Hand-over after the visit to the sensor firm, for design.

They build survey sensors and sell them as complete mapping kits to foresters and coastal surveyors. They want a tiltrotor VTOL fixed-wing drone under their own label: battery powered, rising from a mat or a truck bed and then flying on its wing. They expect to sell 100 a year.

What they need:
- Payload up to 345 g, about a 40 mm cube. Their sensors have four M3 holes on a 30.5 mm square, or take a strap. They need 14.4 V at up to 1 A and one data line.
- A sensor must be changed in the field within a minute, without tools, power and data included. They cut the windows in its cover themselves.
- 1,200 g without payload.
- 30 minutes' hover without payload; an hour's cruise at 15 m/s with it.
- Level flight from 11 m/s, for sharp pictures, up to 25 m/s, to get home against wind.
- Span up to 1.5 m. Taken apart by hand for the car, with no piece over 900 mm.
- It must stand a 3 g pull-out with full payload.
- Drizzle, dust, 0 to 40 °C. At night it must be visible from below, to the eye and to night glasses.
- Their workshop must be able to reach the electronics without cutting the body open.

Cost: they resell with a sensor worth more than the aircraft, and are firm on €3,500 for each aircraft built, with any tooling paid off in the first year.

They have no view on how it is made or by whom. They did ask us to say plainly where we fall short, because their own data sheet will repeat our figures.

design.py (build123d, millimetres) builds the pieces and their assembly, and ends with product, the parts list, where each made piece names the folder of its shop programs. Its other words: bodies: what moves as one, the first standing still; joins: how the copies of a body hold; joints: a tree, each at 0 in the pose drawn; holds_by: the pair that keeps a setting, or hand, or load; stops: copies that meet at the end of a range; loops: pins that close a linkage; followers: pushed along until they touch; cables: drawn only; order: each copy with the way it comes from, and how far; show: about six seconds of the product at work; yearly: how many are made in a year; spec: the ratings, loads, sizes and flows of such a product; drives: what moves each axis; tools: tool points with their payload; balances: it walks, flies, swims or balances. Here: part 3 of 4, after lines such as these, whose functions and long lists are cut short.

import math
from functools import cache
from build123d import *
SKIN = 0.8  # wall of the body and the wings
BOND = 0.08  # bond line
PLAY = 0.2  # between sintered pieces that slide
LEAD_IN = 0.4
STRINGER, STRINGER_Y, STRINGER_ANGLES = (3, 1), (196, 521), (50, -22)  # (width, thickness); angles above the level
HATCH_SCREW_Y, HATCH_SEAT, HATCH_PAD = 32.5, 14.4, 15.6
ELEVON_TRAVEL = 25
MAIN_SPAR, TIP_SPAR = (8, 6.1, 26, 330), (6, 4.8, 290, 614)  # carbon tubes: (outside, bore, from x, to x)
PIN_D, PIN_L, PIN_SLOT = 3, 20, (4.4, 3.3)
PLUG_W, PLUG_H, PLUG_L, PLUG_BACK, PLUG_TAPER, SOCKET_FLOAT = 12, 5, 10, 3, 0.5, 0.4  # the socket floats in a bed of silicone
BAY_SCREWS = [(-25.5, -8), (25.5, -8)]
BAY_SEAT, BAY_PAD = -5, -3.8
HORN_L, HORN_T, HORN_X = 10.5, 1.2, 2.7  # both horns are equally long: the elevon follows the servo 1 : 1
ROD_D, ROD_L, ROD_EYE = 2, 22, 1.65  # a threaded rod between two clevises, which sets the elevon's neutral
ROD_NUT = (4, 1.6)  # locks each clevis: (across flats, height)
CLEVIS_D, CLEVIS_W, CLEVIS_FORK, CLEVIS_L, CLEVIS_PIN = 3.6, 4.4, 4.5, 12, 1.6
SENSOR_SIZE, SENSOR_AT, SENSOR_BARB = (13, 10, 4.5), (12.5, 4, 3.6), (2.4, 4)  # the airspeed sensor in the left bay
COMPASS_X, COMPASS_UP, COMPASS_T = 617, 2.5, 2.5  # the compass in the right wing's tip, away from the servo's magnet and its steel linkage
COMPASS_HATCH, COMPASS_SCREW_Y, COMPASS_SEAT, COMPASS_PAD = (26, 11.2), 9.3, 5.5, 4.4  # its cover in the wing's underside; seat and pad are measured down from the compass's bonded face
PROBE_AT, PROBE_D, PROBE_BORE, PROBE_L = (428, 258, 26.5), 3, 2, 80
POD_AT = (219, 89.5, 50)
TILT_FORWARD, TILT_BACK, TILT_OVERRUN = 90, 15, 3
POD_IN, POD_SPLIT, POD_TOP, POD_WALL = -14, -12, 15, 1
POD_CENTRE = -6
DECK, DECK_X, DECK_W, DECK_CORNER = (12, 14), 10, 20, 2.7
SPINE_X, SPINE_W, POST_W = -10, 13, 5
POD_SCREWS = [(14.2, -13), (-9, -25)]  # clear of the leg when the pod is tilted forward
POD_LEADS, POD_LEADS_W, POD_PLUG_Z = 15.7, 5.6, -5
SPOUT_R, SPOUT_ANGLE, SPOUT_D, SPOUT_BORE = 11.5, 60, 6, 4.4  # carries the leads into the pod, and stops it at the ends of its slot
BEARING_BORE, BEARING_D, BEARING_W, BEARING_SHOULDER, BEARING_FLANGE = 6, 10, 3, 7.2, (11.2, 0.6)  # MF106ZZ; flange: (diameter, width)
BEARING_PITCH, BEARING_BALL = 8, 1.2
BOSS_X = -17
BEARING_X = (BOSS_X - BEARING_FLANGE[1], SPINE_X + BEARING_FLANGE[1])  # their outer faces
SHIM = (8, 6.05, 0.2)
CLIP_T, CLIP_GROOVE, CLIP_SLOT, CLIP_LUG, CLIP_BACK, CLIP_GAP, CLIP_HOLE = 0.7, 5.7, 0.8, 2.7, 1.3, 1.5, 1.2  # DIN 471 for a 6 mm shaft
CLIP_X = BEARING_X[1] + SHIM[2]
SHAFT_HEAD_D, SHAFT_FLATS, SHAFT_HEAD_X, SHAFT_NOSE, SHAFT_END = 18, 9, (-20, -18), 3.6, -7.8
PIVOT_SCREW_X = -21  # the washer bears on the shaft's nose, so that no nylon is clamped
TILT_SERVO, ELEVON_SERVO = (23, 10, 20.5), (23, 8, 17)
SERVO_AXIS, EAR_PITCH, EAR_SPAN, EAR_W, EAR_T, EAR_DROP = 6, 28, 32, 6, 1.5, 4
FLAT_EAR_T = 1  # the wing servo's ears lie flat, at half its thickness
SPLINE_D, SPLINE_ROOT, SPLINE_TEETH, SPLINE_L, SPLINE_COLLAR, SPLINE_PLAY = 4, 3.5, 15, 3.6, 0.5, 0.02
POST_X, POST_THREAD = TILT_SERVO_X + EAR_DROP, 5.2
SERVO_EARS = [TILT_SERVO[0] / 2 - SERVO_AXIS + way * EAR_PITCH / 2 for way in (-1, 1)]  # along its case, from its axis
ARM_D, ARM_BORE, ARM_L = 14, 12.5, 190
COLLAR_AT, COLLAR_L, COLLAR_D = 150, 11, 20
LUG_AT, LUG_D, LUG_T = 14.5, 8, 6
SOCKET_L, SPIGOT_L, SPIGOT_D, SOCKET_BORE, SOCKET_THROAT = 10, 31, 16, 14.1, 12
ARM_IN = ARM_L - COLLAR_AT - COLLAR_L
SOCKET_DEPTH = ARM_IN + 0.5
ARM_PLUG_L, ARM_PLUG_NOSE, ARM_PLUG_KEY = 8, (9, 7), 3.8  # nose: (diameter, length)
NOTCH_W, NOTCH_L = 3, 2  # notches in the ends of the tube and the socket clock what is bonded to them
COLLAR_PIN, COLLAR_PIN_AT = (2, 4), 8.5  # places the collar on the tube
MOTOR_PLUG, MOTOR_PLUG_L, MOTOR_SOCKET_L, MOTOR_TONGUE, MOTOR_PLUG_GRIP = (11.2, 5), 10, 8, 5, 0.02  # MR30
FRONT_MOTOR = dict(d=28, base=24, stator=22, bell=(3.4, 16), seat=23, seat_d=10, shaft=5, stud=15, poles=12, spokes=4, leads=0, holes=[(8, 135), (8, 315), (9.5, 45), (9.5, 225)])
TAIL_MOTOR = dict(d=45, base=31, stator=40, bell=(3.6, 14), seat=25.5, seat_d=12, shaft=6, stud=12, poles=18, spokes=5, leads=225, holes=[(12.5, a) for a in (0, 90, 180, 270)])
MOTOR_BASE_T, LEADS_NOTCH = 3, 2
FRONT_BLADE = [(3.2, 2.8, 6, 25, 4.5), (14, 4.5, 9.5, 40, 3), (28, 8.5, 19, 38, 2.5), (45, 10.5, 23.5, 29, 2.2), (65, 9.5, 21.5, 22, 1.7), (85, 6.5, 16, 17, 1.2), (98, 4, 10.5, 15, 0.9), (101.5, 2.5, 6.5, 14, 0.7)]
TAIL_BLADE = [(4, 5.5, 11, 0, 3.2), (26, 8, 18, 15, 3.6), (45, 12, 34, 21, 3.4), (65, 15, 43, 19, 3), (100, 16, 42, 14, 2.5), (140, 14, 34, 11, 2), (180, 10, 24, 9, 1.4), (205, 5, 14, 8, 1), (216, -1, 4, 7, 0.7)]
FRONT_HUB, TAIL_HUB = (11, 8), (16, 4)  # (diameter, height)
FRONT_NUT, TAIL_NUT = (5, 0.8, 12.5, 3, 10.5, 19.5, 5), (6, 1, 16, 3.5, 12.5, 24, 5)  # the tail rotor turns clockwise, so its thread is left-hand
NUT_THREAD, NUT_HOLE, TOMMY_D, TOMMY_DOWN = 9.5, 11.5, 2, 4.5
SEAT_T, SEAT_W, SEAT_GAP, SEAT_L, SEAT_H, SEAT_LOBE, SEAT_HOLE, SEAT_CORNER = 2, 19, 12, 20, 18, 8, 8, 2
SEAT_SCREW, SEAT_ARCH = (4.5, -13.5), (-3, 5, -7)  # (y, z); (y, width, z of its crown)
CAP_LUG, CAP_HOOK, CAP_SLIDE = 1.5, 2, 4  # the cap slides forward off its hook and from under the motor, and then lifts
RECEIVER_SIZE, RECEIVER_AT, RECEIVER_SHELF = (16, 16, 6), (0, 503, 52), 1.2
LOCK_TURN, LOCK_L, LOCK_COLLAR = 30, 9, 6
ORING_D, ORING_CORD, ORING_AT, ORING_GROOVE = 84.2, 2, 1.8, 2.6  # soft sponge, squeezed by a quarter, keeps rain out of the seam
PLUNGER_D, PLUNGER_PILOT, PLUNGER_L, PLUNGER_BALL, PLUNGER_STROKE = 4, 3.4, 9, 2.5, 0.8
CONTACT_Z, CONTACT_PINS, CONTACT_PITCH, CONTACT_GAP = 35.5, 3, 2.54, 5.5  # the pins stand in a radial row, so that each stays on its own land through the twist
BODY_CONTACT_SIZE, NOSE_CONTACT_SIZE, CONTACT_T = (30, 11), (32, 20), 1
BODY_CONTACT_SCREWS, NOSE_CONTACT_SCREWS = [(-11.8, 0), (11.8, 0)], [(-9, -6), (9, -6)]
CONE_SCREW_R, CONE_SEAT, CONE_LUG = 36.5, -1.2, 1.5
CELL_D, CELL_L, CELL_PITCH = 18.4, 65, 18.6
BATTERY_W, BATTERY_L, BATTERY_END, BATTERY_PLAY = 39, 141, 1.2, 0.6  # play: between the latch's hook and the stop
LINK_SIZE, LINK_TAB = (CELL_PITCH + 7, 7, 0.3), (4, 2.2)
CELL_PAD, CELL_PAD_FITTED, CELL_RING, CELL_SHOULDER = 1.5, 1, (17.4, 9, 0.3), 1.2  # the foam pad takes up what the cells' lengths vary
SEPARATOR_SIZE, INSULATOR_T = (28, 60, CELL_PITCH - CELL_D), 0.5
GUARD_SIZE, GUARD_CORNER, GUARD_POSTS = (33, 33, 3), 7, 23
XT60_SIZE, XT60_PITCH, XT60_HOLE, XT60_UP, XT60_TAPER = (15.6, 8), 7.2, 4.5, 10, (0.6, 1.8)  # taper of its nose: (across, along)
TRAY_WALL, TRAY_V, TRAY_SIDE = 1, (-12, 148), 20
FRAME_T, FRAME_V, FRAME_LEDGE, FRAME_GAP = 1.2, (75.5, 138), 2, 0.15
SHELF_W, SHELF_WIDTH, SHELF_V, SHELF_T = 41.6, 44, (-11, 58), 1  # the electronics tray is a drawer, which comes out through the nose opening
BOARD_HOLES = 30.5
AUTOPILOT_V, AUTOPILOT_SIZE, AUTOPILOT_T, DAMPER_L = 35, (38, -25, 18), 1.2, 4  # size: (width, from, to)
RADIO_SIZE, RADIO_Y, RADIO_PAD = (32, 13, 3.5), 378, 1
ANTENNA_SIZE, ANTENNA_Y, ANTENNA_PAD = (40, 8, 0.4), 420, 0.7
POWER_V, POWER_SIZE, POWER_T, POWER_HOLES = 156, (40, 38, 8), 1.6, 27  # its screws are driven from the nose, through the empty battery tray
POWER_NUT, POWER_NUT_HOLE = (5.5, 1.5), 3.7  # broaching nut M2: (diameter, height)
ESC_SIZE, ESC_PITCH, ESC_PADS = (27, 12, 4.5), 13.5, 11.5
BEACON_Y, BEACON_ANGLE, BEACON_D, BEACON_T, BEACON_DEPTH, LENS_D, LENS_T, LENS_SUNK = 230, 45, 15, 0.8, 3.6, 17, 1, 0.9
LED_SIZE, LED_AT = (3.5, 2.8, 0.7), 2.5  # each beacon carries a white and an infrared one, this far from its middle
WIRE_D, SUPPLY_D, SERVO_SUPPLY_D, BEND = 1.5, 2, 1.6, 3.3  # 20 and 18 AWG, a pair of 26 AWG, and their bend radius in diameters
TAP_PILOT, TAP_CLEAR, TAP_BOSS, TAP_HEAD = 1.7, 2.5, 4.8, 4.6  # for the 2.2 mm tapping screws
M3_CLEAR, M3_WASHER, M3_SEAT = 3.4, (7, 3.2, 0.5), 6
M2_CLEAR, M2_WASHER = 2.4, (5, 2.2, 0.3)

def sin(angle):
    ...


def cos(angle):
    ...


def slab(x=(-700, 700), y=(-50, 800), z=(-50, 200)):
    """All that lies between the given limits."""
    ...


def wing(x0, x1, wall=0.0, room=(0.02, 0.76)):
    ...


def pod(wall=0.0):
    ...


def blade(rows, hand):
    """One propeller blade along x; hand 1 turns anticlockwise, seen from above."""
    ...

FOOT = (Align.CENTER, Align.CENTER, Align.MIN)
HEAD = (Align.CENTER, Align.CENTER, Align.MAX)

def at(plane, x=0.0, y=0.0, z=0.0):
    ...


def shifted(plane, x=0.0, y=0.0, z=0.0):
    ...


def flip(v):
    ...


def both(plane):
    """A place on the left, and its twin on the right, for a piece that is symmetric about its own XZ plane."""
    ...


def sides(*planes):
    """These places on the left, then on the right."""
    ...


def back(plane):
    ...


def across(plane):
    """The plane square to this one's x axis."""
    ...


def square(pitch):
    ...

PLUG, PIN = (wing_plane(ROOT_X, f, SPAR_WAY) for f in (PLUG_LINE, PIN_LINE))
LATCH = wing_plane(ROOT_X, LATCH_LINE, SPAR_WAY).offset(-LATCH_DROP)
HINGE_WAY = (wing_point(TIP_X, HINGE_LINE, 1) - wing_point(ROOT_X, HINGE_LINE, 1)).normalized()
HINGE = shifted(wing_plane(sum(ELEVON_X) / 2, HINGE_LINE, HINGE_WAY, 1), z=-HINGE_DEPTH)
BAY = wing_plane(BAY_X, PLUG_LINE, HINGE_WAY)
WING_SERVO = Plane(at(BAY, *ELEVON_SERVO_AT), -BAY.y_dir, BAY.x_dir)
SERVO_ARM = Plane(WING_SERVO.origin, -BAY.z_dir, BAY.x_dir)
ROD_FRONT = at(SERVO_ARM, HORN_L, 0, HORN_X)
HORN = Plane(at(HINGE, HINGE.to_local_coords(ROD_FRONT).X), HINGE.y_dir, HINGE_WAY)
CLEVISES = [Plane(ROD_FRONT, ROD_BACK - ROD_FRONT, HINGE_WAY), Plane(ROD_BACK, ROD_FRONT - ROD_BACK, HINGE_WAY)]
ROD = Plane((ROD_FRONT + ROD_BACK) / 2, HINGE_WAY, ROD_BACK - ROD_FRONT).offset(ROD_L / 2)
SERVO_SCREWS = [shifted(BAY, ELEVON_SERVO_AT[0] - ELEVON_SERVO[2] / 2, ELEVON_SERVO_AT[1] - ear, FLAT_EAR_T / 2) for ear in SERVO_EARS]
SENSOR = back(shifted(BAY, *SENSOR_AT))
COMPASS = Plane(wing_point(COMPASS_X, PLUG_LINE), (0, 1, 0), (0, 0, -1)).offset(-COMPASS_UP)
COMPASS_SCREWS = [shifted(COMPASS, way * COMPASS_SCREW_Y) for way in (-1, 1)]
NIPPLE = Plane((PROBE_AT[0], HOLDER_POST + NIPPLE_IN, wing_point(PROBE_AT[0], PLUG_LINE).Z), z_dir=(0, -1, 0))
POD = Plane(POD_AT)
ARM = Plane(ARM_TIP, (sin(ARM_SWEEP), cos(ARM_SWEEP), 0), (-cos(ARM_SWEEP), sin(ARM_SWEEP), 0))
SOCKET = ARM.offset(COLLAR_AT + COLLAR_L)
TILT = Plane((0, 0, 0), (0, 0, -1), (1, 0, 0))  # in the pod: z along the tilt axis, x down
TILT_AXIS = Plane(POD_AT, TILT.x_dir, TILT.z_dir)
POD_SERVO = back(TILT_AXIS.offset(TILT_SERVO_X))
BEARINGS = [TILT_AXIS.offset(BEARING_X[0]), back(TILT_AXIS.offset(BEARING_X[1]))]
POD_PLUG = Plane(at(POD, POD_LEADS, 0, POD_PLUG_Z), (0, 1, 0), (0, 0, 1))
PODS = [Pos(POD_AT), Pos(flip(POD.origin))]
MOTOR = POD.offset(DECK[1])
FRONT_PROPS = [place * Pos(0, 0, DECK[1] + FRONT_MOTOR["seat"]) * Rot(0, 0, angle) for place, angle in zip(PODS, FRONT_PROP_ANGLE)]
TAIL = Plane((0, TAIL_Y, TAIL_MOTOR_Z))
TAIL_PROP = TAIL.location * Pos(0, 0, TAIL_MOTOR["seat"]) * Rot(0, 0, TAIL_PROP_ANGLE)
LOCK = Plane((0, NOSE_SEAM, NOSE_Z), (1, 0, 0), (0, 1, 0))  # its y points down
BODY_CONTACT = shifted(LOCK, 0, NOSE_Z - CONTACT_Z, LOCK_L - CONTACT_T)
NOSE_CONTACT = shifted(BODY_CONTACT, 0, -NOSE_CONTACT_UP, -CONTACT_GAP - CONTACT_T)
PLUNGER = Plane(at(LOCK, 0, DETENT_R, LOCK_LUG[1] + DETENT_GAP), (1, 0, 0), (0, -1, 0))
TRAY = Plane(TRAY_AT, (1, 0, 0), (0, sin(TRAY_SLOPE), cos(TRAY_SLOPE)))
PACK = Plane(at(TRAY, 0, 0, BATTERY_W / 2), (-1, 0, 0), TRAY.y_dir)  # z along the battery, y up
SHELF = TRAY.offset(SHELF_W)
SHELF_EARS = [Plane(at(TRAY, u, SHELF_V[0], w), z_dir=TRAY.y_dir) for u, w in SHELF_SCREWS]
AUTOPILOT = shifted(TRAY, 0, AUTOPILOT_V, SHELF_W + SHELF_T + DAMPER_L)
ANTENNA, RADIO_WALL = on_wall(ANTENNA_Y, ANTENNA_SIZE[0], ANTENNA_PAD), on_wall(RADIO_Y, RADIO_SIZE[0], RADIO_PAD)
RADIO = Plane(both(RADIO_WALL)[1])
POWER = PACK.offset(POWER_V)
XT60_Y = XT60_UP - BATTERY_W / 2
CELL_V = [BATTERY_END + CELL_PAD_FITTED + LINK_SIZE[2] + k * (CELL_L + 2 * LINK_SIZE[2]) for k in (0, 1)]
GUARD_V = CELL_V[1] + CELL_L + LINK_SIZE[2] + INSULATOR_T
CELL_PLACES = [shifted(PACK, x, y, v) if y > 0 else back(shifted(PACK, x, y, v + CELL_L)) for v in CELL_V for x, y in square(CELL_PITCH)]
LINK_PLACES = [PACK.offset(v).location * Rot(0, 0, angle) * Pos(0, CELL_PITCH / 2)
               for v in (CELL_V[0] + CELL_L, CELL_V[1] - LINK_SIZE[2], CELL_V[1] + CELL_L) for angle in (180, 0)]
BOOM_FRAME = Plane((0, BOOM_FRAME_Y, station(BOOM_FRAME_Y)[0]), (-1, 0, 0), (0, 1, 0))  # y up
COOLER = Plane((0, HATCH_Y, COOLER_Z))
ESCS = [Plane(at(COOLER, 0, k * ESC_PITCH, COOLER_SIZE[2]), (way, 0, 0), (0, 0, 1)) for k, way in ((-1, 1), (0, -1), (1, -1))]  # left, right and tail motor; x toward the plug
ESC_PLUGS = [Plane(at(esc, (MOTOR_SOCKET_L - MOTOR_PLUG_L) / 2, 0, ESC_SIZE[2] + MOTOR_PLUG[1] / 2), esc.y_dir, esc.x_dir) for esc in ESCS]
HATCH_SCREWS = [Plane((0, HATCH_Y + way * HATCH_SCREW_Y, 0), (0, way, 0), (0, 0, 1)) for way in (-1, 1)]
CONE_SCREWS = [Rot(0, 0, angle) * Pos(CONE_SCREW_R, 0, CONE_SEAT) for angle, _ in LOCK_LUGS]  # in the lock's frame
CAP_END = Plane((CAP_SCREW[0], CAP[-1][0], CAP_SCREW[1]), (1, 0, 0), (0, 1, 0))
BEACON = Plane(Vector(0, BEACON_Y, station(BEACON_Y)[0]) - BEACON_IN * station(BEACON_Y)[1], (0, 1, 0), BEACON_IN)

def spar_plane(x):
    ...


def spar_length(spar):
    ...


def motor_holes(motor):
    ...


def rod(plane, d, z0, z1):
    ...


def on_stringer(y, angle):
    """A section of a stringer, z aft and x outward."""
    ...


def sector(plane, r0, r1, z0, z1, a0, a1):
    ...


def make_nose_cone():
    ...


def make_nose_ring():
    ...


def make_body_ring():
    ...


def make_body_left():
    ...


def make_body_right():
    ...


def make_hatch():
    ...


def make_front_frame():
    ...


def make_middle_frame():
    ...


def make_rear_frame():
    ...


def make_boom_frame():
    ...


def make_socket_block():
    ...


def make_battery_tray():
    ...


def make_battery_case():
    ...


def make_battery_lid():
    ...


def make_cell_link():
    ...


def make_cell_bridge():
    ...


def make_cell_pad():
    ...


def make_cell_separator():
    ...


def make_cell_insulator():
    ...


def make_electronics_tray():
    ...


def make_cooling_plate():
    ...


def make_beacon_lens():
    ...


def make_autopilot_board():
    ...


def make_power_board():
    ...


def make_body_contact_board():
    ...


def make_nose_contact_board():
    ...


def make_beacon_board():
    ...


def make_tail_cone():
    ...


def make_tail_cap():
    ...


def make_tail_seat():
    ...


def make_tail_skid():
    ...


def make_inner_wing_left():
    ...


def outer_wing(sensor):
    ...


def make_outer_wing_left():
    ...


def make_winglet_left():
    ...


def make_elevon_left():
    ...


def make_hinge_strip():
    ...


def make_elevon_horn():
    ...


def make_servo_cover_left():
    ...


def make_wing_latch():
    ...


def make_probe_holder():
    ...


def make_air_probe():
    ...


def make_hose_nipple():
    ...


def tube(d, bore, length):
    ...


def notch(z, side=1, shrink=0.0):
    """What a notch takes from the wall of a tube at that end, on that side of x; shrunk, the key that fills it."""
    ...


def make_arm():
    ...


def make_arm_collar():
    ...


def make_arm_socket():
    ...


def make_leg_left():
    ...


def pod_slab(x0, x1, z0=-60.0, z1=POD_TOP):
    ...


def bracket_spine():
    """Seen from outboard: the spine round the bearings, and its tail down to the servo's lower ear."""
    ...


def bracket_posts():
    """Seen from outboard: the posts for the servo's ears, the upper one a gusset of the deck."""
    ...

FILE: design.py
def make_motor_bracket():
    with BuildPart() as bracket:  # carries the motor, its servo and its bearings, and takes the motor's heat
        extrude(Plane.YZ.offset(POD_SPLIT) * bracket_spine(), amount=SPINE_X - POD_SPLIT)
        extrude(Plane.YZ.offset(SPINE_X) * bracket_posts(), amount=POST_X - SPINE_X)
        add(slab(x=(POD_SPLIT, DECK_X), y=(-DECK_W / 2, DECK_W / 2), z=DECK))
        add(rod(TILT, SPINE_W, BOSS_X, POD_SPLIT))
        add(rod(TILT, BEARING_D, BOSS_X, SPINE_X), mode=Mode.SUBTRACT)
        for down in SERVO_EARS:
            add([rod(shifted(TILT, down), d, POST_X - depth, POST_X) for d, depth in ((2, POST_THREAD), (1.6, POST_THREAD + 1))], mode=Mode.SUBTRACT)  # M2
        for x, y in motor_holes(FRONT_MOTOR):
            add([rod(Plane((x, y, 0)), M3_CLEAR, *DECK), rod(Plane((x, y, 0)), M3_SEAT, 0, DECK[0])], mode=Mode.SUBTRACT)
        add(rod(Plane.XY, M3_SEAT, DECK[0], DECK[1]), mode=Mode.SUBTRACT)  # for the end of the motor's shaft
    return bracket.part


def make_pod_frame_left():
    with BuildPart() as frame:  # the pod's inboard wall, bonded to the bracket
        add(pod() & pod_slab(POD_IN - 1, POD_SPLIT))
        with BuildPart():  # a lip that locates the shell, and a fork for the bracket's tail
            add(pod(POD_WALL + 0.15) & pod_slab(POD_SPLIT - 0.5, POD_SPLIT + 1.5, z1=DECK[0]))
            add(pod(2 * POD_WALL + 0.15), mode=Mode.SUBTRACT)
            add(rod(shifted(TILT, SERVO_EARS[1]), POST_W + 2.2, POD_SPLIT - 0.5, POD_SPLIT + 1.5))
            extrude(Plane.YZ.offset(POD_SPLIT - 1) * offset(bracket_spine(), BOND), amount=3, mode=Mode.SUBTRACT)
        for y, z in POD_SCREWS:
            screw = Plane((0, y, z), z_dir=(1, 0, 0))
            add(rod(screw, TAP_HEAD + 1.6, POD_SPLIT - 0.5, POD_SPLIT + 1.5) & pod(POD_WALL + 0.15))
            add([rod(screw, TAP_CLEAR, POD_IN - 1, 0), rod(screw, TAP_HEAD, POD_IN - 1, POD_SPLIT + 0.1)], mode=Mode.SUBTRACT)
        add(rod(TILT, SPINE_W + 2 * BOND, POD_IN - 1, 0), mode=Mode.SUBTRACT)
        with BuildSketch(Plane.YZ.offset(POD_IN - 1)):  # the slot in which the leg's spout runs
            with BuildLine(mode=Mode.PRIVATE):
                path = CenterArc((0, 0), SPOUT_R, 90 - SPOUT_ANGLE + TILT_BACK + TILT_OVERRUN, -(TILT_BACK + TILT_FORWARD + 2 * TILT_OVERRUN))
            SlotArc(path, SPOUT_D + 2 * PLAY)
        extrude(amount=POD_SPLIT - POD_IN + 1.2, mode=Mode.SUBTRACT)
    return frame.part


def make_pod_shell_left():
    with BuildPart() as shell:
        add(pod() & pod_slab(POD_SPLIT, 30))
        with BuildPart(mode=Mode.SUBTRACT):  # hollow, but for its top under the motor and the screws' bosses
            add(pod(POD_WALL))
            add(pod_slab(POD_SPLIT - 1, 30, DECK[1] - PLAY - SKIN, DECK[1] - PLAY), mode=Mode.SUBTRACT)
            for y, z in POD_SCREWS:
                screw = Plane((POD_SPLIT + 1.5, y, z), (0, y, z - POD_CENTRE), (1, 0, 0))
                with BuildSketch(screw):
                    Circle(TAP_BOSS / 2)
                    Rectangle(8, 2, align=(Align.MIN, Align.CENTER))
                extrude(amount=7, mode=Mode.SUBTRACT)
        add([rod(Plane((POD_SPLIT, y, z), z_dir=(1, 0, 0)), TAP_PILOT, 0, 7.5) for y, z in POD_SCREWS], mode=Mode.SUBTRACT)
        for reach, width in ((DECK_X + PLAY, DECK_W + 2 * PLAY), (POD_LEADS + WIRE_D / 2 + PLAY, POD_LEADS_W)):  # it slides over the deck and the motor's leads
            add(slab(x=(POD_SPLIT - 1, reach), y=(-width / 2, width / 2), z=DECK), mode=Mode.SUBTRACT)
    return shell.part


def spline_points(grow=0.0):
    return [(r * cos(a), r * sin(a)) for k in range(2 * SPLINE_TEETH) for r, a in [((SPLINE_ROOT if k % 2 else SPLINE_D) / 2 + grow, 180 * k / SPLINE_TEETH)]]


def make_tilt_shaft():
    (x0, x1), r, groove = SHAFT_HEAD_X, BEARING_BORE / 2, (CLIP_X, CLIP_X + CLIP_SLOT)
    with BuildPart() as shaft:
        with BuildSketch(Plane.XZ):
            Polygon((0, PIVOT_SCREW_X), (SHAFT_NOSE / 2, PIVOT_SCREW_X), (SHAFT_NOSE / 2, x0), (SHAFT_HEAD_D / 2, x0), (SHAFT_HEAD_D / 2, x1), (BEARING_SHOULDER / 2, x1),
                    (BEARING_SHOULDER / 2, BEARING_X[0]), (r, BEARING_X[0]), (r, groove[0]), (CLIP_GROOVE / 2, groove[0]), (CLIP_GROOVE / 2, groove[1]), (r, groove[1]),
                    (r, SHAFT_END - 0.2), (r - 0.2, SHAFT_END), (0, SHAFT_END), align=None)
        revolve()
        Box(2 * SHAFT_HEAD_D, SHAFT_FLATS, 50, mode=Mode.INTERSECT)
        Hole(M2_WASHER[1] / 2)
        with BuildSketch(Plane.XY.offset(SHAFT_END)):
            Polygon(*spline_points(SPLINE_PLAY), align=None)  # the servo's 15-tooth spline
        extrude(amount=SPLINE_COLLAR - SPLINE_L, mode=Mode.SUBTRACT)
    return shaft.part


def nut_outline(nut):
    """Half of a bullet nut as (radius, height): corners of the flange, then the flank's and the tip's arcs by their ends and radii."""
    _, _, flange, rim, body, height, tip = nut
    flank = ((height - tip / 2 - rim - 3) ** 2 + (body / 2 - tip / 2) ** 2) / (body - tip) + tip / 2
    a = math.degrees(math.asin((height - tip / 2 - rim - 3) / (flank - tip / 2)))
    return [(flange / 2, 0), (flange / 2, rim - 0.5), (flange / 2 - 0.5, rim), (body / 2, rim), (body / 2, rim + 3)], [((tip / 2 * cos(a), height - tip / 2 + tip / 2 * sin(a)), flank), ((0, height), tip / 2)]


def make_nut(nut):
    (corners, arcs), (thread, pitch, *_, height, _) = nut_outline(nut), nut
    with BuildPart() as part:
        with BuildSketch(Plane.XZ):
            with BuildLine():
                line = Polyline((0, height), (0, 0), *corners)
                for end, radius in arcs:
                    line = RadiusArc(line @ 1, end, -radius)
            make_face()
        revolve()
        Cylinder(thread / 2, NUT_THREAD, align=FOOT, mode=Mode.SUBTRACT)
        Cylinder((thread - pitch) / 2, NUT_HOLE, align=FOOT, mode=Mode.SUBTRACT)
        add(rod(Plane((0, 0, height - TOMMY_DOWN), z_dir=(1, 0, 0)), TOMMY_D, -10, 10), mode=Mode.SUBTRACT)  # for a tommy bar
    return part.part


def make_front_nut():
    return make_nut(FRONT_NUT)


# ---------------------------------------------------------------- the right side's pieces

def mirrored(piece):
    with BuildPart() as part:
        add(piece.mirror(Plane.YZ))
    return part.part


def make_inner_wing_right():
    return mirrored(make_inner_wing_left())


def compass_prism(grow):
    """The opening below the compass, through the wing's underside only."""
    flat = Face.make_rect(COMPASS_HATCH[0] + 2 * grow, COMPASS_HATCH[1] + 2 * grow)
    return Solid.extrude(COMPASS.offset(COMPASS_PAD - 0.4) * flat.fillet_2d(2 + grow, flat.vertices()), COMPASS.z_dir * 8)


def make_outer_wing_right():
    with BuildPart() as panel:
        add(outer_wing(COMPASS))
        add(compass_prism(0), mode=Mode.SUBTRACT)
        for screw in COMPASS_SCREWS:  # bosses under the top skin, tapped M2
            add(rod(screw, TAP_BOSS, -6, COMPASS_PAD) & wing(COMPASS_X - 5, COMPASS_X + 5, SKIN / 2))
            add(rod(screw, 2, COMPASS_PAD - 4.2, COMPASS_PAD + 1), mode=Mode.SUBTRACT)
    return mirrored(panel.part)


def make_compass_cover():
    with BuildPart() as cover:
        add(wing(COMPASS_X - 9, COMPASS_X + 9) & compass_prism(-PLAY))
        with BuildPart(mode=Mode.SUBTRACT):  # all above the skin, less the pads
            add(wing(COMPASS_X - 10, COMPASS_X + 10, SKIN))
            add([rod(screw, TAP_HEAD + 1.8, COMPASS_PAD, 12) for screw in COMPASS_SCREWS], mode=Mode.SUBTRACT)
        for screw in COMPASS_SCREWS:
            add([rod(screw, M2_CLEAR, 0, 12), rod(screw, TAP_HEAD, COMPASS_SEAT, 12)], mode=Mode.SUBTRACT)
    return mirrored(cover.part)


def make_winglet_right():
    return mirrored(make_winglet_left())


def make_elevon_right():
    return mirrored(make_elevon_left())


def make_servo_cover_right():
    return mirrored(make_servo_cover_left())


def make_leg_right():
    return mirrored(make_leg_left())


def make_pod_frame_right():
    return mirrored(make_pod_frame_left())


def make_pod_shell_right():
    return mirrored(make_pod_shell_left())

# ---------------------------------------------------------------- bought parts

def make_motor_base(motor):
    with BuildPart() as base:
        with BuildSketch():
            Circle(motor["base"] / 2)
            with Locations(*motor_holes(motor)):
                Circle(1.5, mode=Mode.SUBTRACT)
        extrude(amount=MOTOR_BASE_T)
        Cylinder(motor["stator"] * 0.2, motor["bell"][1] - 3, align=FOOT)  # bearing tube that carries the stator
        Hole(2.05)
        with Locations(Rot(0, 0, motor["leads"]) * Pos(motor["base"] / 2, 0, 0)):
            Box(2 * LEADS_NOTCH, POD_LEADS_W, MOTOR_BASE_T, align=FOOT, mode=Mode.SUBTRACT)  # its leads come out here
    return base.part


def make_motor_windings(motor):
    low, high = motor["bell"][0] + 0.6, motor["bell"][1] - 2
    with BuildPart() as stator:
        with BuildSketch(Plane.XY.offset(low)):
            Circle(motor["stator"] / 2)
            Circle(motor["stator"] * 0.2, mode=Mode.SUBTRACT)
            with PolarLocations(motor["stator"] * 0.42, motor["poles"]):
                Rectangle(motor["stator"] * 0.3, 0.9, mode=Mode.SUBTRACT)  # between the coils
        extrude(amount=high - low)
    return stator.part


def make_motor_bell(motor):
    (low, high), inside, hub = motor["bell"], motor["stator"] / 2 + 0.3, motor["stator"] * 0.26
    with BuildPart() as bell:
        with BuildSketch(Plane.XZ):
            r = motor["d"] / 2
            Polygon((inside, low), (r, low), (r, high - 1), (r - 1, high), (motor["seat_d"] / 2, high), (motor["seat_d"] / 2, motor["seat"]), (motor["shaft"] / 2, motor["seat"]),
                    (motor["shaft"] / 2, motor["seat"] + motor["stud"]), (0, motor["seat"] + motor["stud"]), (0, 0.5), (2, 0.5), (2, high - 1.5), (inside, high - 1.5), align=None)
        revolve()
        step = 360 / motor["spokes"]
        spoke = step * (0.16 if motor["spokes"] > 4 else 0.36)
        add([sector(Plane.XY, hub, inside - 0.2, high - 2, high + 1, k * step + spoke / 2, (k + 1) * step - spoke / 2) for k in range(motor["spokes"])], mode=Mode.SUBTRACT)  # air windows
    return bell.part


def make_propeller(rows, hub, bore, hand):
    with BuildPart() as propeller:
        Cylinder(hub[0] / 2, hub[1], align=FOOT)
        with PolarLocations(0, 2):
            add(blade(rows, hand).translate((0, 0, hub[1] / 2)))
        Hole(bore / 2 + 0.03)
    return propeller.part


def servo_case(servo):
    length, thickness, height = servo
    with BuildPart() as case:
        with BuildSketch():
            with Locations((length / 2 - SERVO_AXIS, 0)):
                RectangleRounded(length, thickness, 1)
        extrude(amount=-height)
        Cylinder(SPLINE_D / 2 + 0.05, 4, align=HEAD, mode=Mode.SUBTRACT)
    return case.part


def servo_ears(hole):
    with BuildSketch(mode=Mode.PRIVATE) as ears:
        with Locations((sum(SERVO_EARS) / 2, 0)):
            RectangleRounded(EAR_SPAN, EAR_W, 2)
        with Locations(*[(x, 0) for x in SERVO_EARS]):
            Circle(hole / 2, mode=Mode.SUBTRACT)
    return ears.sketch


def make_tilt_servo():
    with BuildPart() as servo:
        add(servo_case(TILT_SERVO))
        extrude(Plane.XY.offset(-EAR_DROP) * servo_ears(M2_CLEAR), amount=-EAR_T)
    return servo.part


def make_elevon_servo():
    with BuildPart() as servo:
        add(servo_case(ELEVON_SERVO))
        extrude(Plane((0, 0, -ELEVON_SERVO[2] / 2), (1, 0, 0), (0, -1, 0)) * servo_ears(TAP_CLEAR), amount=FLAT_EAR_T / 2, both=True)
    return servo.part


def make_tilt_servo_output():
    with BuildPart() as output:
        Cylinder(SPLINE_D / 2, 3.9, align=HEAD)
        with BuildSketch():
            Polygon(*spline_points(), align=None)
        extrude(amount=SPLINE_L)
        with Locations((0, 0, 0.1)):
            Cylinder(SPLINE_D / 2 + 0.5, SPLINE_COLLAR - 0.1, align=FOOT)
        with Locations((0, 0, SPLINE_L)):
            Hole(1, 5)
    return output.part


def make_elevon_servo_output():
    with BuildPart() as output:  # with its arm
        with Locations((0, 0, -3.9)):
            Cylinder(SPLINE_D / 2, 4.5, align=FOOT)
        with Locations((0, 0, 0.4)):
            Cylinder(3, HORN_X + HORN_T / 2 - 0.4, align=FOOT)
        with BuildSketch(Plane.XY.offset(HORN_X)):
            SlotCenterPoint((HORN_L / 2, 0), (HORN_L, 0), 3.6)
            with Locations((HORN_L, 0)):
                Circle(ROD_EYE / 2, mode=Mode.SUBTRACT)
        extrude(amount=HORN_T / 2, both=True)
    return output.part


def make_bearing_inner():
    with BuildPart() as ring:
        add(tube(BEARING_SHOULDER + 0.1, BEARING_BORE, BEARING_W))
        with Locations((0, 0, BEARING_W / 2)):
            Torus(BEARING_PITCH / 2, BEARING_BALL / 2)  # the balls in their cage
    return ring.part


def make_bearing_outer():
    with BuildPart() as ring:
        Cylinder(BEARING_D / 2, BEARING_W, align=FOOT)
        Cylinder(BEARING_FLANGE[0] / 2, BEARING_FLANGE[1], align=FOOT)
        Hole(SHIM[0] / 2 + 0.2)
        with Locations((0, 0, BEARING_W / 2)):
            Torus(BEARING_PITCH / 2, BEARING_BALL / 2 + 0.02, mode=Mode.SUBTRACT)
    return ring.part


def make_circlip():
    inner, across_gap = CLIP_GROOVE / 2, CLIP_GAP / 2 + CLIP_HOLE
    with BuildPart() as ring:
        with BuildSketch() as flat:
            with Locations((0, 0.2 * CLIP_BACK)):
                Circle(inner + 0.8 * CLIP_BACK)  # off centre: the ring thins toward its lugs
            with Locations((-across_gap, -0.6 * inner), (across_gap, -0.6 * inner)):
                Rectangle(2 * CLIP_HOLE, inner + CLIP_LUG, align=(Align.CENTER, Align.MAX))
            Circle(inner + CLIP_LUG, mode=Mode.INTERSECT)
            Circle(inner, mode=Mode.SUBTRACT)
            Rectangle(CLIP_GAP, inner + 2 * CLIP_LUG, align=(Align.CENTER, Align.MAX), mode=Mode.SUBTRACT)
            fillet(flat.vertices(), 0.15 * CLIP_BACK)
            down = math.sqrt((inner + CLIP_LUG - CLIP_HOLE) ** 2 - across_gap ** 2)
            with Locations((-across_gap, -down), (across_gap, -down)):
                Circle(CLIP_HOLE / 2, mode=Mode.SUBTRACT)  # for the pliers
        extrude(amount=CLIP_T)
    return ring.part


def make_module(size, corner=1.0):
    """A bought unit that is a plain block outside."""
    with BuildPart() as module:
        with BuildSketch():
            RectangleRounded(*size[:2], corner)
        extrude(amount=size[2])
    return module.part


def make_receiver():
    with BuildPart() as receiver:
        Box(*RECEIVER_SIZE[:2], 2.5, align=FOOT)
        with BuildSketch():  # ceramic patch
            RectangleRounded(RECEIVER_SIZE[0] - 1, RECEIVER_SIZE[1] - 1, 2)
        extrude(amount=RECEIVER_SIZE[2])
    return receiver.part


def make_radio():
    with BuildPart() as radio:
        Box(*RADIO_SIZE[:2], 1, align=FOOT)
        Box(RADIO_SIZE[0] - 2, RADIO_SIZE[1] - 2, RADIO_SIZE[2], align=FOOT)  # shield
        with Locations((4 - RADIO_SIZE[0] / 2, 0)):
            Box(4, 6, RADIO_SIZE[2] + 2.5, align=FOOT)  # socket
    return radio.part


def make_wing_plug():
    with BuildPart() as plug:
        with Locations((-2, 0)):
            Box(2 * PLUG_BACK + 6, PLUG_W - 2, PLUG_H - 2.4)
        chamfer(plug.edges().group_by(Axis.X)[0], PLUG_TAPER)
        with Locations((PLUG_BACK + PLUG_L / 2, 0)):
            Box(PLUG_L, PLUG_W, PLUG_H)
    return plug.part


def make_wing_socket():
    with BuildPart() as socket:
        with Locations((-PLUG_BACK - PLUG_L / 2, 0)):
            Box(PLUG_L, PLUG_W, PLUG_H)
        Box(2 * PLUG_BACK + 11, PLUG_W - 1.9, PLUG_H - 2.3, mode=Mode.SUBTRACT)
        chamfer(socket.faces().sort_by(Axis.X)[-1].inner_wires()[0].edges(), PLUG_TAPER)
    return socket.part


def make_clevis():
    with BuildPart() as clevis:
        with BuildSketch():
            SlotCenterPoint((CLEVIS_FORK / 2, 0), (0, 0), CLEVIS_D)
        extrude(amount=CLEVIS_W / 2, both=True)
        add(rod(Plane.YZ, CLEVIS_D - 0.2, CLEVIS_FORK, CLEVIS_L))
        Box(2 * CLEVIS_FORK, 2 * CLEVIS_D, HORN_T + PLAY, mode=Mode.SUBTRACT)
        add([rod(Plane.XY, ROD_EYE, 0, CLEVIS_W), rod(Plane.XY, CLEVIS_PIN, -CLEVIS_W, 0), rod(Plane.YZ, ROD_D, CLEVIS_FORK, CLEVIS_L)], mode=Mode.SUBTRACT)  # one cheek and the shank are tapped
    return clevis.part


def make_pushrod():
    with BuildPart() as pushrod:
        Cylinder(ROD_D / 2, ROD_L, align=HEAD)
        chamfer(pushrod.edges().filter_by(GeomType.CIRCLE), 0.12 * ROD_D)
    return pushrod.part


def make_pushrod_nut():
    with BuildPart() as nut:
        with BuildSketch():
            RegularPolygon(ROD_NUT[0] / 2, 6, major_radius=False)
            Circle(ROD_D / 2, mode=Mode.SUBTRACT)
        extrude(amount=ROD_NUT[1])
    return nut.part


def make_airspeed_sensor():
    with BuildPart() as sensor:
        add(make_module(SENSOR_SIZE))
        add(rod(Plane.YZ.shift_origin((0, 0, SENSOR_SIZE[2] / 2)), SENSOR_BARB[0], 0, SENSOR_SIZE[0] / 2 + SENSOR_BARB[1]))
    return sensor.part


def make_arm_plug():
    d, length = ARM_PLUG_NOSE
    with BuildPart() as plug:
        Cylinder(ARM_BORE / 2 - BOND, ARM_PLUG_L, align=HEAD)
        with BuildSketch():
            Circle(d / 2)
            split(bisect_by=Plane.YZ.offset(ARM_PLUG_KEY), keep=Keep.BOTTOM)
        extrude(amount=length)
        add(notch(0, shrink=BOND) & rod(Plane.XY, ARM_D - 2 * PLAY, -NOTCH_L, 0))
    return plug.part


def make_arm_receptacle():
    (d, length), end = ARM_PLUG_NOSE, SOCKET_L + SPIGOT_L - SOCKET_DEPTH
    with BuildPart() as receptacle:
        Cylinder(SOCKET_THROAT / 2 - BOND, end, align=FOOT)
        with BuildSketch():
            Circle(d / 2 + 0.1)
            split(bisect_by=Plane.YZ.offset(ARM_PLUG_KEY + 0.1), keep=Keep.BOTTOM)
        extrude(amount=length, mode=Mode.SUBTRACT)
        add(notch(end, -1, BOND) & rod(Plane.XY, ARM_D, 0, end))
    return receptacle.part


def make_motor_socket():
    with BuildPart() as socket:  # its tongue stands on z = 0
        with BuildSketch():
            SlotOverall(*MOTOR_PLUG)
        extrude(amount=-MOTOR_SOCKET_L)
        with BuildSketch():
            SlotOverall(*(size - 1.6 + MOTOR_PLUG_GRIP for size in MOTOR_PLUG))
        extrude(amount=MOTOR_TONGUE)
    return socket.part


def make_motor_plug():
    with BuildPart() as plug:
        with BuildSketch():
            SlotOverall(*MOTOR_PLUG)
        extrude(amount=MOTOR_PLUG_L)
        with BuildSketch():
            SlotOverall(MOTOR_PLUG[0] - 1.6, MOTOR_PLUG[1] - 1.6)
        extrude(amount=MOTOR_TONGUE + PLAY, mode=Mode.SUBTRACT)
    return plug.part


def make_protection_board():
    with BuildPart() as board:
        add(make_module(GUARD_SIZE, GUARD_CORNER))
        with GridLocations(1, CELL_PITCH + LINK_SIZE[1] + LINK_TAB[1], 1, 2):
            Box(*LINK_TAB, INSULATOR_T, align=HEAD)  # terminals
    return board.part


def make_battery_plug():
    length, (taper, nose) = POWER_V - GUARD_V - GUARD_SIZE[2] - 4, XT60_TAPER
    with BuildPart() as plug:
        Box(*XT60_SIZE, length - 7.5, align=FOOT)
        Box(XT60_SIZE[0] - 2, XT60_SIZE[1] - 2, length - nose, align=FOOT)
        extrude(plug.faces().sort_by(Axis.Z)[-1], amount=nose, taper=math.degrees(math.atan(taper / nose)))
    return plug.part


def make_battery_socket():
    with BuildPart() as socket:  # XT60, male, for boards
        Box(*XT60_SIZE, 10.8, align=HEAD)
        with Locations((0, 0, -3.4)):
            Box(XT60_SIZE[0] - 1.9, XT60_SIZE[1] - 1.9, 8, align=HEAD, mode=Mode.SUBTRACT)
        chamfer(socket.faces().sort_by(Axis.Z)[0].inner_wires()[0].edges(), LEAD_IN)
        with GridLocations(XT60_PITCH, 1, 2, 1):
            Cylinder(XT60_HOLE / 2 - 0.1, POWER_T + 1, align=FOOT)
    return socket.part


def make_spring_contacts():
    with BuildPart() as contacts:
        Box(2.5, CONTACT_PINS * CONTACT_PITCH, 2.5, align=HEAD)
        with GridLocations(1, CONTACT_PITCH, 1, CONTACT_PINS):
            Cylinder(0.5, CONTACT_GAP, align=HEAD)
    return contacts.part


def make_damper():
    top = SHELF_T + DAMPER_L + AUTOPILOT_T
    with BuildPart() as damper:
        with BuildSketch(Plane.XZ):
            Polygon((0, -1), (1.5, -1), (2.1, 0), (1.55, 0), (1.55, SHELF_T), (2.4, SHELF_T), (2.4, SHELF_T + DAMPER_L), (1.55, SHELF_T + DAMPER_L), (1.55, top), (2.1, top), (1.5, top + 1), (0, top + 1), align=None)
        revolve()
    return damper.part


def make_cell():
    with BuildPart() as cell:
        Cylinder(CELL_D / 2, CELL_L - CELL_SHOULDER, align=FOOT)
        chamfer(cell.edges().filter_by(GeomType.CIRCLE), 0.45)
        Cylinder(3.3, CELL_L, align=FOOT)
    return cell.part


def make_power_nut():
    with BuildPart() as nut:
        Cylinder(POWER_NUT[0] / 2, POWER_NUT[1], align=FOOT)
        Cylinder(POWER_NUT_HOLE / 2 + 0.045, POWER_T - 0.1, align=HEAD)  # knurled shank
        Hole(1)
    return nut.part


def make_stringer(angle):
    y0, y1 = STRINGER_Y
    with BuildPart() as strip:  # straight as bought; it takes the skin's curve
        with BuildSketch(*[on_stringer(y0 + (y1 - y0) * k / 24, angle) for k in range(25)]):
            Rectangle(STRINGER[1], STRINGER[0])
        loft()
    return strip.part


def make_o_ring():
    with BuildPart() as ring:
        Torus((ORING_D + ORING_CORD) / 2, ORING_CORD / 2)
    return ring.part


def make_plunger_body():
    with BuildPart() as body:
        Cylinder(PLUNGER_D / 2, PLUNGER_L, align=HEAD)
        chamfer(body.edges().filter_by(GeomType.CIRCLE), 0.3)
        Cylinder(PLUNGER_BALL / 2 - 0.01, 0.15, align=HEAD, mode=Mode.SUBTRACT)  # rolled in, keeps the ball
        with Locations((0, 0, -0.15)):
            Cylinder(PLUNGER_BALL / 2 + 0.05, 0.6 * PLUNGER_L, align=HEAD, mode=Mode.SUBTRACT)
        with Locations((0, 0, -PLUNGER_L)):
            Box(2 * PLUNGER_D, 0.6, 0.7, align=FOOT, mode=Mode.SUBTRACT)
    return body.part


def make_plunger_ball():
    with BuildPart() as ball:
        with Locations((0, 0, PLUNGER_STROKE - PLUNGER_BALL / 2)):
            Sphere(PLUNGER_BALL / 2)
    return ball.part


def make_dowel(d, length):
    with BuildPart() as pin:
        Cylinder(d / 2, length, align=FOOT)
        chamfer(pin.edges().filter_by(GeomType.CIRCLE), d / 10)
    return pin.part


def make_screw(d, length, head, height, crown, key=0.0, point=0.0):
    """Its head narrows to the crown; with a key it has a hexagon socket, else a cross recess."""
    with BuildPart() as screw:
        with BuildSketch(Plane.XZ):
            Polygon((0, -length), (0.2 if point else 0.38 * d, -length), (d / 2, -length + (point or 0.12 * d)), (d / 2, 0), (head / 2, 0), (head / 2, height * (crown / head) ** 2), (crown / 2, height), (0, height), align=None)
        revolve()
        with BuildSketch(Plane.XY.offset(height)):
            if key:
                RegularPolygon(key / 2, 6, major_radius=False)
            else:
                Rectangle(0.5 * head, 0.5)
                Rectangle(0.5, 0.5 * head)
        extrude(amount=-0.55 * height, mode=Mode.SUBTRACT)
    return screw.part


# ---------------------------------------------------------------- assembly

if __name__ == "__main__":
    screw = make_screw(2.2, 6.5, 4.2, 1.83, 2.8, point=1.76)
    short_screw, long_screw = (make_screw(2.2, length, 4.2, 1.83, 2.8, point=1.76) for length in (4.5, 9.5))
    motor_screw = make_screw(3, 5, 5.7, 1.65, 2.3, key=2)
    cell, link, damper, controller, bearing_inner, bearing_outer = make_cell(), make_cell_link(), make_damper(), make_module(ESC_SIZE), make_bearing_inner(), make_bearing_outer()
    assembly = Compound(children=[
        make_body_left(),  # Body left-1
        make_body_right(),  # Body right-1
        make_stringer(STRINGER_ANGLES[0]),  # Upper stringer left-1
        make_stringer(STRINGER_ANGLES[1]),  # Lower stringer left-1
        make_stringer(180 - STRINGER_ANGLES[0]),  # Upper stringer right-1
        make_stringer(180 - STRINGER_ANGLES[1]),  # Lower stringer right-1
        make_body_ring(),  # Body ring-1
        LOCK.offset(LOCK_L).location * make_front_frame(),  # Front frame-1
        PACK.offset(FRAME_V[0]).location * make_middle_frame(),  # Middle frame-1
        PACK.offset(FRAME_V[1]).location * make_rear_frame(),  # Rear frame-1
        BOOM_FRAME.location * make_boom_frame(),  # Boom frame-1
        make_socket_block(),  # Socket block-1
        PLUNGER.location * make_plunger_body(),  # Detent-1
        PLUNGER.location * make_plunger_ball(),  # Detent ball-1
        BODY_CONTACT.location * make_body_contact_board(),  # Body contact board-1
        BODY_CONTACT.location * make_spring_contacts(),  # Spring contacts-1
        *[back(shifted(BODY_CONTACT, x, y)).location * long_screw for x, y in BODY_CONTACT_SCREWS],  # Body contact screw

        make_nose_cone(),  # Nose cone-1
        LOCK.location * make_nose_ring(),  # Nose ring-1
        *[LOCK.location * place * Pos(0, 0, CONE_LUG) * screw for place in CONE_SCREWS],  # Cone screw
        LOCK.offset(ORING_AT).location * make_o_ring(),  # O-ring-1
        NOSE_CONTACT.location * make_nose_contact_board(),  # Nose contact board-1
        *[shifted(NOSE_CONTACT, x, y, CONTACT_T).location * screw for x, y in NOSE_CONTACT_SCREWS],  # Nose contact screw

        PACK.location * make_battery_tray(),  # Battery tray-1
        PACK.location * make_battery_case(),  # Battery case-1
        PACK.offset(BATTERY_L).location * make_battery_lid(),  # Battery lid-1
        PACK.offset(BATTERY_END).location * make_cell_pad(),  # Cell pad-1
        *[place.location * cell for place in CELL_PLACES],  # Cell
        *[place.offset(CELL_L - CELL_SHOULDER).location * tube(*CELL_RING) for place in CELL_PLACES],  # Cell ring
        *[shifted(TRAY, 0, v + CELL_L / 2, (BATTERY_W - SEPARATOR_SIZE[2]) / 2).location * make_cell_separator() for v in CELL_V],  # Cell separator
        PACK.offset(CELL_V[0] - LINK_SIZE[2]).location * make_cell_bridge(),  # Cell bridge-1
        *[place * link for place in LINK_PLACES],  # Cell link
        PACK.offset(GUARD_V - INSULATOR_T).location * make_cell_insulator(),  # Cell insulator-1
        PACK.offset(GUARD_V).location * make_protection_board(),  # Protection board-1
        shifted(PACK, 0, XT60_Y, GUARD_V + GUARD_SIZE[2]).location * make_battery_plug(),  # Battery plug-1
        shifted(POWER, 0, XT60_Y).location * make_battery_socket(),  # Battery socket-1
        POWER.location * make_power_board(),  # Power board-1
        *[shifted(POWER, x, y, POWER_T).location * make_power_nut() for x, y in square(POWER_HOLES)],  # Power board nut
        *[back(shifted(PACK, x, y, TRAY_V[1] - TRAY_WALL)).location * make_screw(2, 12, 3.8, 2, 3.5, key=1.5) for x, y in square(POWER_HOLES)],  # Power board screw

        SHELF.location * make_electronics_tray(),  # Electronics tray-1
        *[back(ear).location * screw for ear in SHELF_EARS],  # Tray screw
        *[shifted(TRAY, u, AUTOPILOT_V + v, SHELF_W).location * damper for u, v in square(BOARD_HOLES)],  # Damper
        AUTOPILOT.location * make_autopilot_board(),  # Autopilot board-1
        RADIO.location * make_radio(),  # Radio-1
        *[place * make_module(ANTENNA_SIZE) for place in both(ANTENNA)],  # Antenna
        COOLER.location * make_cooling_plate(),  # Cooling plate-1
        *[esc.location * controller for esc in ESCS],  # Motor controller
        make_hatch(),  # Hatch-1
        *[back(place.offset(HATCH_SEAT)).location * screw for place in HATCH_SCREWS],  # Hatch screw
        *[place * make_beacon_board() for place in both(back(BEACON.offset(BEACON_DEPTH + BEACON_T)))],  # Beacon board
        *[place * make_module(LED_SIZE, 0.3) for place in both(shifted(back(BEACON.offset(BEACON_DEPTH)), -LED_AT))],  # White LED
        *[place * make_module(LED_SIZE, 0.3) for place in both(shifted(back(BEACON.offset(BEACON_DEPTH)), LED_AT))],  # Infrared LED
        *[place * make_beacon_lens() for place in both(BEACON.offset(LENS_SUNK))],  # Beacon lens

        make_tail_cone(),  # Tail cone-1
        Pos(RECEIVER_AT) * make_receiver(),  # Satellite receiver-1
        make_tail_cap(),  # Tail cap-1
        CAP_END.offset(BOND + CAP_LUG).location * screw,  # Cap screw-1
        make_tail_skid(),  # Tail skid-1
        TAIL.location * make_tail_seat(),  # Tail seat-1
        Plane(at(TAIL, SEAT_W / 2, *SEAT_SCREW), z_dir=(1, 0, 0)).location * tube(*M3_WASHER),  # Seat washer-1
        Plane(at(TAIL, SEAT_W / 2 + M3_WASHER[2], *SEAT_SCREW), z_dir=(1, 0, 0)).location * make_screw(3, 20, 5.7, 1.65, 2.3, key=2),  # Seat screw-1
        TAIL.location * make_motor_base(TAIL_MOTOR),  # Tail motor base-1
        TAIL.location * make_motor_windings(TAIL_MOTOR),  # Tail motor windings-1
        TAIL.location * make_motor_bell(TAIL_MOTOR),  # Tail motor bell-1
        *[back(shifted(TAIL, x, y, -SEAT_T)).location * motor_screw for x, y in motor_holes(TAIL_MOTOR)],  # Tail motor screw
        TAIL_PROP * make_propeller(TAIL_BLADE, TAIL_HUB, TAIL_MOTOR["shaft"], -1),  # Tail propeller-1
        TAIL_PROP * Pos(0, 0, TAIL_HUB[1]) * make_nut(TAIL_NUT),  # Tail nut-1

        make_inner_wing_left(),  # Inner wing left-1
        make_inner_wing_right(),  # Inner wing right-1
        make_outer_wing_left(),  # Outer wing left-1
        make_outer_wing_right(),  # Outer wing right-1
        make_winglet_left(),  # Winglet left-1
        make_winglet_right(),  # Winglet right-1
        *[place * tube(*MAIN_SPAR[:2], spar_length(MAIN_SPAR)) for place in both(spar_plane(MAIN_SPAR[2]))],  # Main spar
        *[place * tube(*TIP_SPAR[:2], spar_length(TIP_SPAR)) for place in both(spar_plane(TIP_SPAR[2]))],  # Tip spar
        *[place * make_dowel(PIN_D, PIN_L) for place in both(across(PIN).offset(2 - PIN_L / 2))],  # Root pin
        *[place * make_wing_latch() for place in both(LATCH)],  # Wing latch
        *[place * make_wing_plug() for place in both(PLUG)],  # Wing plug
        *[place * make_wing_socket() for place in both(PLUG)],  # Wing socket
        make_elevon_left(),  # Elevon left-1
        make_elevon_right(),  # Elevon right-1
        *[place * make_hinge_strip() for place in both(HINGE)],  # Hinge strip
        *[place * make_elevon_horn() for place in (both(HORN)[0], both(back(HORN))[1])],  # Elevon horn
        *[place * make_pushrod() for place in both(ROD)],  # Pushrod
        *[place * make_clevis() for place in sides(*CLEVISES)],  # Clevis
        *[place * make_pushrod_nut() for place in sides(*[Plane(at(clevis, CLEVIS_L), clevis.z_dir, clevis.x_dir) for clevis in CLEVISES])],  # Pushrod nut
        *[place * make_screw(CLEVIS_PIN, 5, 3, 1.6, 2.8, key=1.5) for place in sides(*[clevis.offset(CLEVIS_W / 2) for clevis in CLEVISES])],  # Clevis screw
        make_servo_cover_left(),  # Servo cover left-1
        make_servo_cover_right(),  # Servo cover right-1
        *[place * screw for place in sides(*[back(shifted(BAY, x, y, BAY_SEAT)) for x, y in BAY_SCREWS])],  # Cover screw
        *[place * make_elevon_servo() for place in both(WING_SERVO)],  # Elevon servo
        *[place * make_elevon_servo_output() for place in both(SERVO_ARM)],  # Elevon servo arm
        *[place * short_screw for place in sides(*[back(boss.offset(-FLAT_EAR_T)) for boss in SERVO_SCREWS])],  # Elevon servo screw
        both(SENSOR)[0] * make_airspeed_sensor(),  # Airspeed sensor-1
        both(COMPASS)[1] * make_module((*SENSOR_SIZE[:2], COMPASS_T)),  # Compass-1
        make_compass_cover(),  # Compass cover-1
        *[both(place.offset(COMPASS_SEAT))[1] * make_screw(2, 5, 4, 1.6, 2.4) for place in COMPASS_SCREWS],  # Compass screw
        make_probe_holder(),  # Probe holder-1
        Plane(PROBE_AT, z_dir=(0, 1, 0)).location * make_air_probe(),  # Air probe-1
        NIPPLE.location * make_hose_nipple(),  # Hose nipple-1

        *[place * make_arm_socket() for place in both(SOCKET)],  # Arm socket
        *[place * make_arm_collar() for place in both(back(SOCKET))],  # Arm collar
        *[place * make_screw(3, 12, 5.5, 3, 5, key=2.5) for place in both(back(shifted(SOCKET, LUG_AT, 0, -LUG_T)))],  # Arm screw
        *[place * make_arm() for place in both(ARM)],  # Arm
        *[place * make_dowel(*COLLAR_PIN) for place in both(Plane(at(SOCKET, COLLAR_D / 2, 0, -COLLAR_PIN_AT), SOCKET.z_dir, -SOCKET.x_dir))],  # Collar pin
        *[place * make_arm_plug() for place in both(SOCKET.offset(ARM_IN))],  # Arm plug
        *[place * make_arm_receptacle() for place in both(SOCKET.offset(SOCKET_DEPTH))],  # Arm receptacle
        PODS[0] * make_leg_left(),  # Leg left-1
        PODS[1] * make_leg_right(),  # Leg right-1
        PODS[0] * make_pod_frame_left(),  # Pod frame left-1
        PODS[1] * make_pod_frame_right(),  # Pod frame right-1
        PODS[0] * make_pod_shell_left(),  # Pod shell left-1
        PODS[1] * make_pod_shell_right(),  # Pod shell right-1
        *[place * screw for place in sides(*[Plane(at(POD, POD_SPLIT + 0.1, y, z), z_dir=(-1, 0, 0)) for y, z in POD_SCREWS])],  # Pod screw
        *[place * make_motor_bracket() for place in both(POD)],  # Motor bracket
        *[place * make_tilt_shaft() for place in both(TILT_AXIS)],  # Tilt shaft
        *[place * tube(*M2_WASHER) for place in both(back(TILT_AXIS.offset(PIVOT_SCREW_X)))],  # Pivot washer
        *[place * make_screw(2, 14, 4, 1.6, 2.4) for place in both(back(TILT_AXIS.offset(PIVOT_SCREW_X - M2_WASHER[2])))],  # Pivot screw
        *[place * bearing_inner for place in sides(*BEARINGS)],  # Bearing inner ring
        *[place * bearing_outer for place in sides(*BEARINGS)],  # Bearing outer ring
        *[place * tube(*SHIM) for place in both(TILT_AXIS.offset(BEARING_X[1]))],  # Tilt shim

        *[place * make_circlip() for place in both(TILT_AXIS.offset(CLIP_X + CLIP_SLOT - CLIP_T))],  # Tilt circlip
        *[place * make_tilt_servo() for place in both(POD_SERVO)],  # Tilt servo
        *[place * make_tilt_servo_output() for place in both(POD_SERVO)],  # Tilt servo output
        *[place * make_screw(2, 6, 3.8, 2, 3.5, key=1.5) for place in sides(*[shifted(TILT_AXIS, down, 0, POST_X + EAR_T) for down in SERVO_EARS])],  # Tilt servo screw
        *[place * make_motor_socket() for place in (*both(POD_PLUG), *map(Location, ESC_PLUGS))],  # Motor socket
        *[place * make_motor_plug() for place in (*both(POD_PLUG), *map(Location, ESC_PLUGS))],  # Motor plug
        *[place * make_motor_base(FRONT_MOTOR) for place in both(MOTOR)],  # Front motor base
        *[place * make_motor_windings(FRONT_MOTOR) for place in both(MOTOR)],  # Front motor windings
        *[place * make_motor_bell(FRONT_MOTOR) for place in both(MOTOR)],  # Front motor bell
        *[place * back(Plane((x, y, DECK[0]))).location * motor_screw for place in both(POD) for x, y in motor_holes(FRONT_MOTOR)],  # Front motor screw
        *[place * make_propeller(FRONT_BLADE, FRONT_HUB, FRONT_MOTOR["shaft"], 1) for place in FRONT_PROPS],  # Front propeller
        *[place * Pos(0, 0, FRONT_HUB[1]) * make_front_nut() for place in FRONT_PROPS],  # Front nut
    ])


# ---------------------------------------------------------------- product

ORANGE, WHITE, NYLON, CARBON = "#ff7f24 paint", "#f4f4f2 paint", "white plastic", "#1d1d20 plastic"
X, Y, Z = Vector(1, 0, 0), Vector(0, 1, 0), Vector(0, 0, 1)
SIDES = [("left", 1, lambda v: Vector(v)), ("right", 2, lambda v: flip(Vector(v)))]  # (name, number of its copies, mirror)


def made(material, finish, *names, **more):
    return {name: {"folder": name.lower().replace(" ", "_"), "material": material, "finish": finish, **more} for name in names}


def bought(name, material, finish, grams, **more):
    return {"bought": name, "material": material, "finish": finish, "grams": grams, **more}


def thread(male, d, pitch, x, y, z0, z1):
    return {"male": male, "d": d, "pitch": pitch, "from": [x, y, z0], "to": [x, y, z1]}


def motor_pieces(place, name, motor, pitch, hand, grams):
    return {f"{place} motor base": bought(name, "aluminium 6061-T6", "black paint", grams[0], threads=[thread(False, 3, 0.5, x, y, 0, MOTOR_BASE_T) for x, y in motor_holes(motor)]),
            f"{place} motor windings": bought(name, "copper", "copper", grams[1]),
            f"{place} motor bell": bought(name, "steel C45", "black paint", grams[2], threads=[thread(True, motor["shaft"], pitch, 0, 0, motor["seat"] + motor["stud"], motor["seat"] + 2) | {"hand": hand}])}


def one(n, *names):
    return [f"{name}-{n}" for name in names]


def several(name, count, n=1):
    """The copies of a piece on side n, where each side has that many."""
    return [f"{name}-{count * (n - 1) + k + 1}" for k in range(count)]


def put(copies, way, travel, **more):
    return {"put": [copies] if isinstance(copies, str) else copies, "from": way, "travel": travel, **more}


def group(name, first, steps, way, travel, **more):
    """What is built aside on its first piece, and then goes in as one."""
    return [{"group": name, "steps": [{"put": [first]}, *steps]}, put("@" + name, way, travel, **more)]


def side_bodies(side, n):
    return {f"{side} pod": [*one(1, f"Pod frame {side}", f"Pod shell {side}"), *one(n, "Motor bracket", "Tilt servo", "Front motor base", "Front motor windings", "Motor socket", "Motor plug"),
                            *several("Pod screw", 2, n), *several("Bearing outer ring", 2, n), *several("Tilt servo screw", 2, n), *several("Front motor screw", 4, n)],
            f"{side} rotor": one(n, "Front motor bell", "Front propeller", "Front nut"),
            f"{side} elevon": [f"Elevon {side}-1", f"Elevon horn-{n}"],
            f"{side} servo arm": one(n, "Elevon servo arm"),
            f"{side} pushrod": [f"Pushrod-{n}", *several("Pushrod nut", 2, n), *several("Clevis", 2, n), *several("Clevis screw", 2, n)]}


def side_joins(side, n):
    body, inner, outer, elevon, leg, frame = one(1, *(f"{name} {side}" for name in ("Body", "Inner wing", "Outer wing", "Elevon", "Leg", "Pod frame")))
    glued = {body: [*one(1, "Body ring", "Socket block", "Middle frame", "Rear frame", "Boom frame", "Tail cone", "Tail skid", f"Upper stringer {side}", f"Lower stringer {side}"),
                    *one(n, "Beacon board", "Beacon lens", "Wing socket", "Antenna")],
             inner: [outer, *one(n, "Main spar", "Root pin", "Wing latch", "Wing plug")],
             outer: [f"Winglet {side}-1", *one(n, "Main spar", "Tip spar", "Hinge strip")],
             elevon: one(n, "Hinge strip", "Elevon horn"),
             leg: one(n, "Arm", "Tilt shaft"),
             frame: one(n, "Motor bracket"),
             f"Main spar-{n}": one(n, "Tip spar"),
             f"Arm-{n}": one(n, "Arm collar", "Arm plug"),
             f"Arm socket-{n}": ["Socket block-1", f"Arm receptacle-{n}"],
             f"Tilt servo-{n}": one(n, "Motor socket")}
    return [*([a, b, "glue"] for a, others in glued.items() for b in others), [f"Wing latch-{n}", body, "snap"], [*one(n, "Collar pin", "Arm collar"), "press"],
            *([f"{led} LED-{n}", f"Beacon board-{n}", "solder"] for led in ("White", "Infrared"))]


def side_joints(side, m):
    hinge = lambda name, on, moves, point, axis, **more: {"name": f"{side} {name}", "type": "hinge", "on": on, "moves": f"{side} {moves}", "at": m(point), "axis": axis, **more}
    span = m(HINGE_WAY) * m(X).X
    return [hinge("tilt", "airframe", "pod", POD_AT, X, range=[-TILT_BACK, TILT_FORWARD], lifted=True),  # fully forward only in the air
            hinge("rotor", f"{side} pod", "rotor", POD_AT, Z),
            hinge("elevon", "airframe", "elevon", HINGE.origin, span, range=[-ELEVON_TRAVEL, ELEVON_TRAVEL], flexes=f"Hinge strip-{1 if side == 'left' else 2}"),
            hinge("servo arm", "airframe", "servo arm", SERVO_ARM.origin, span),
            hinge("pushrod", f"{side} servo arm", "pushrod", ROD_FRONT, span)]
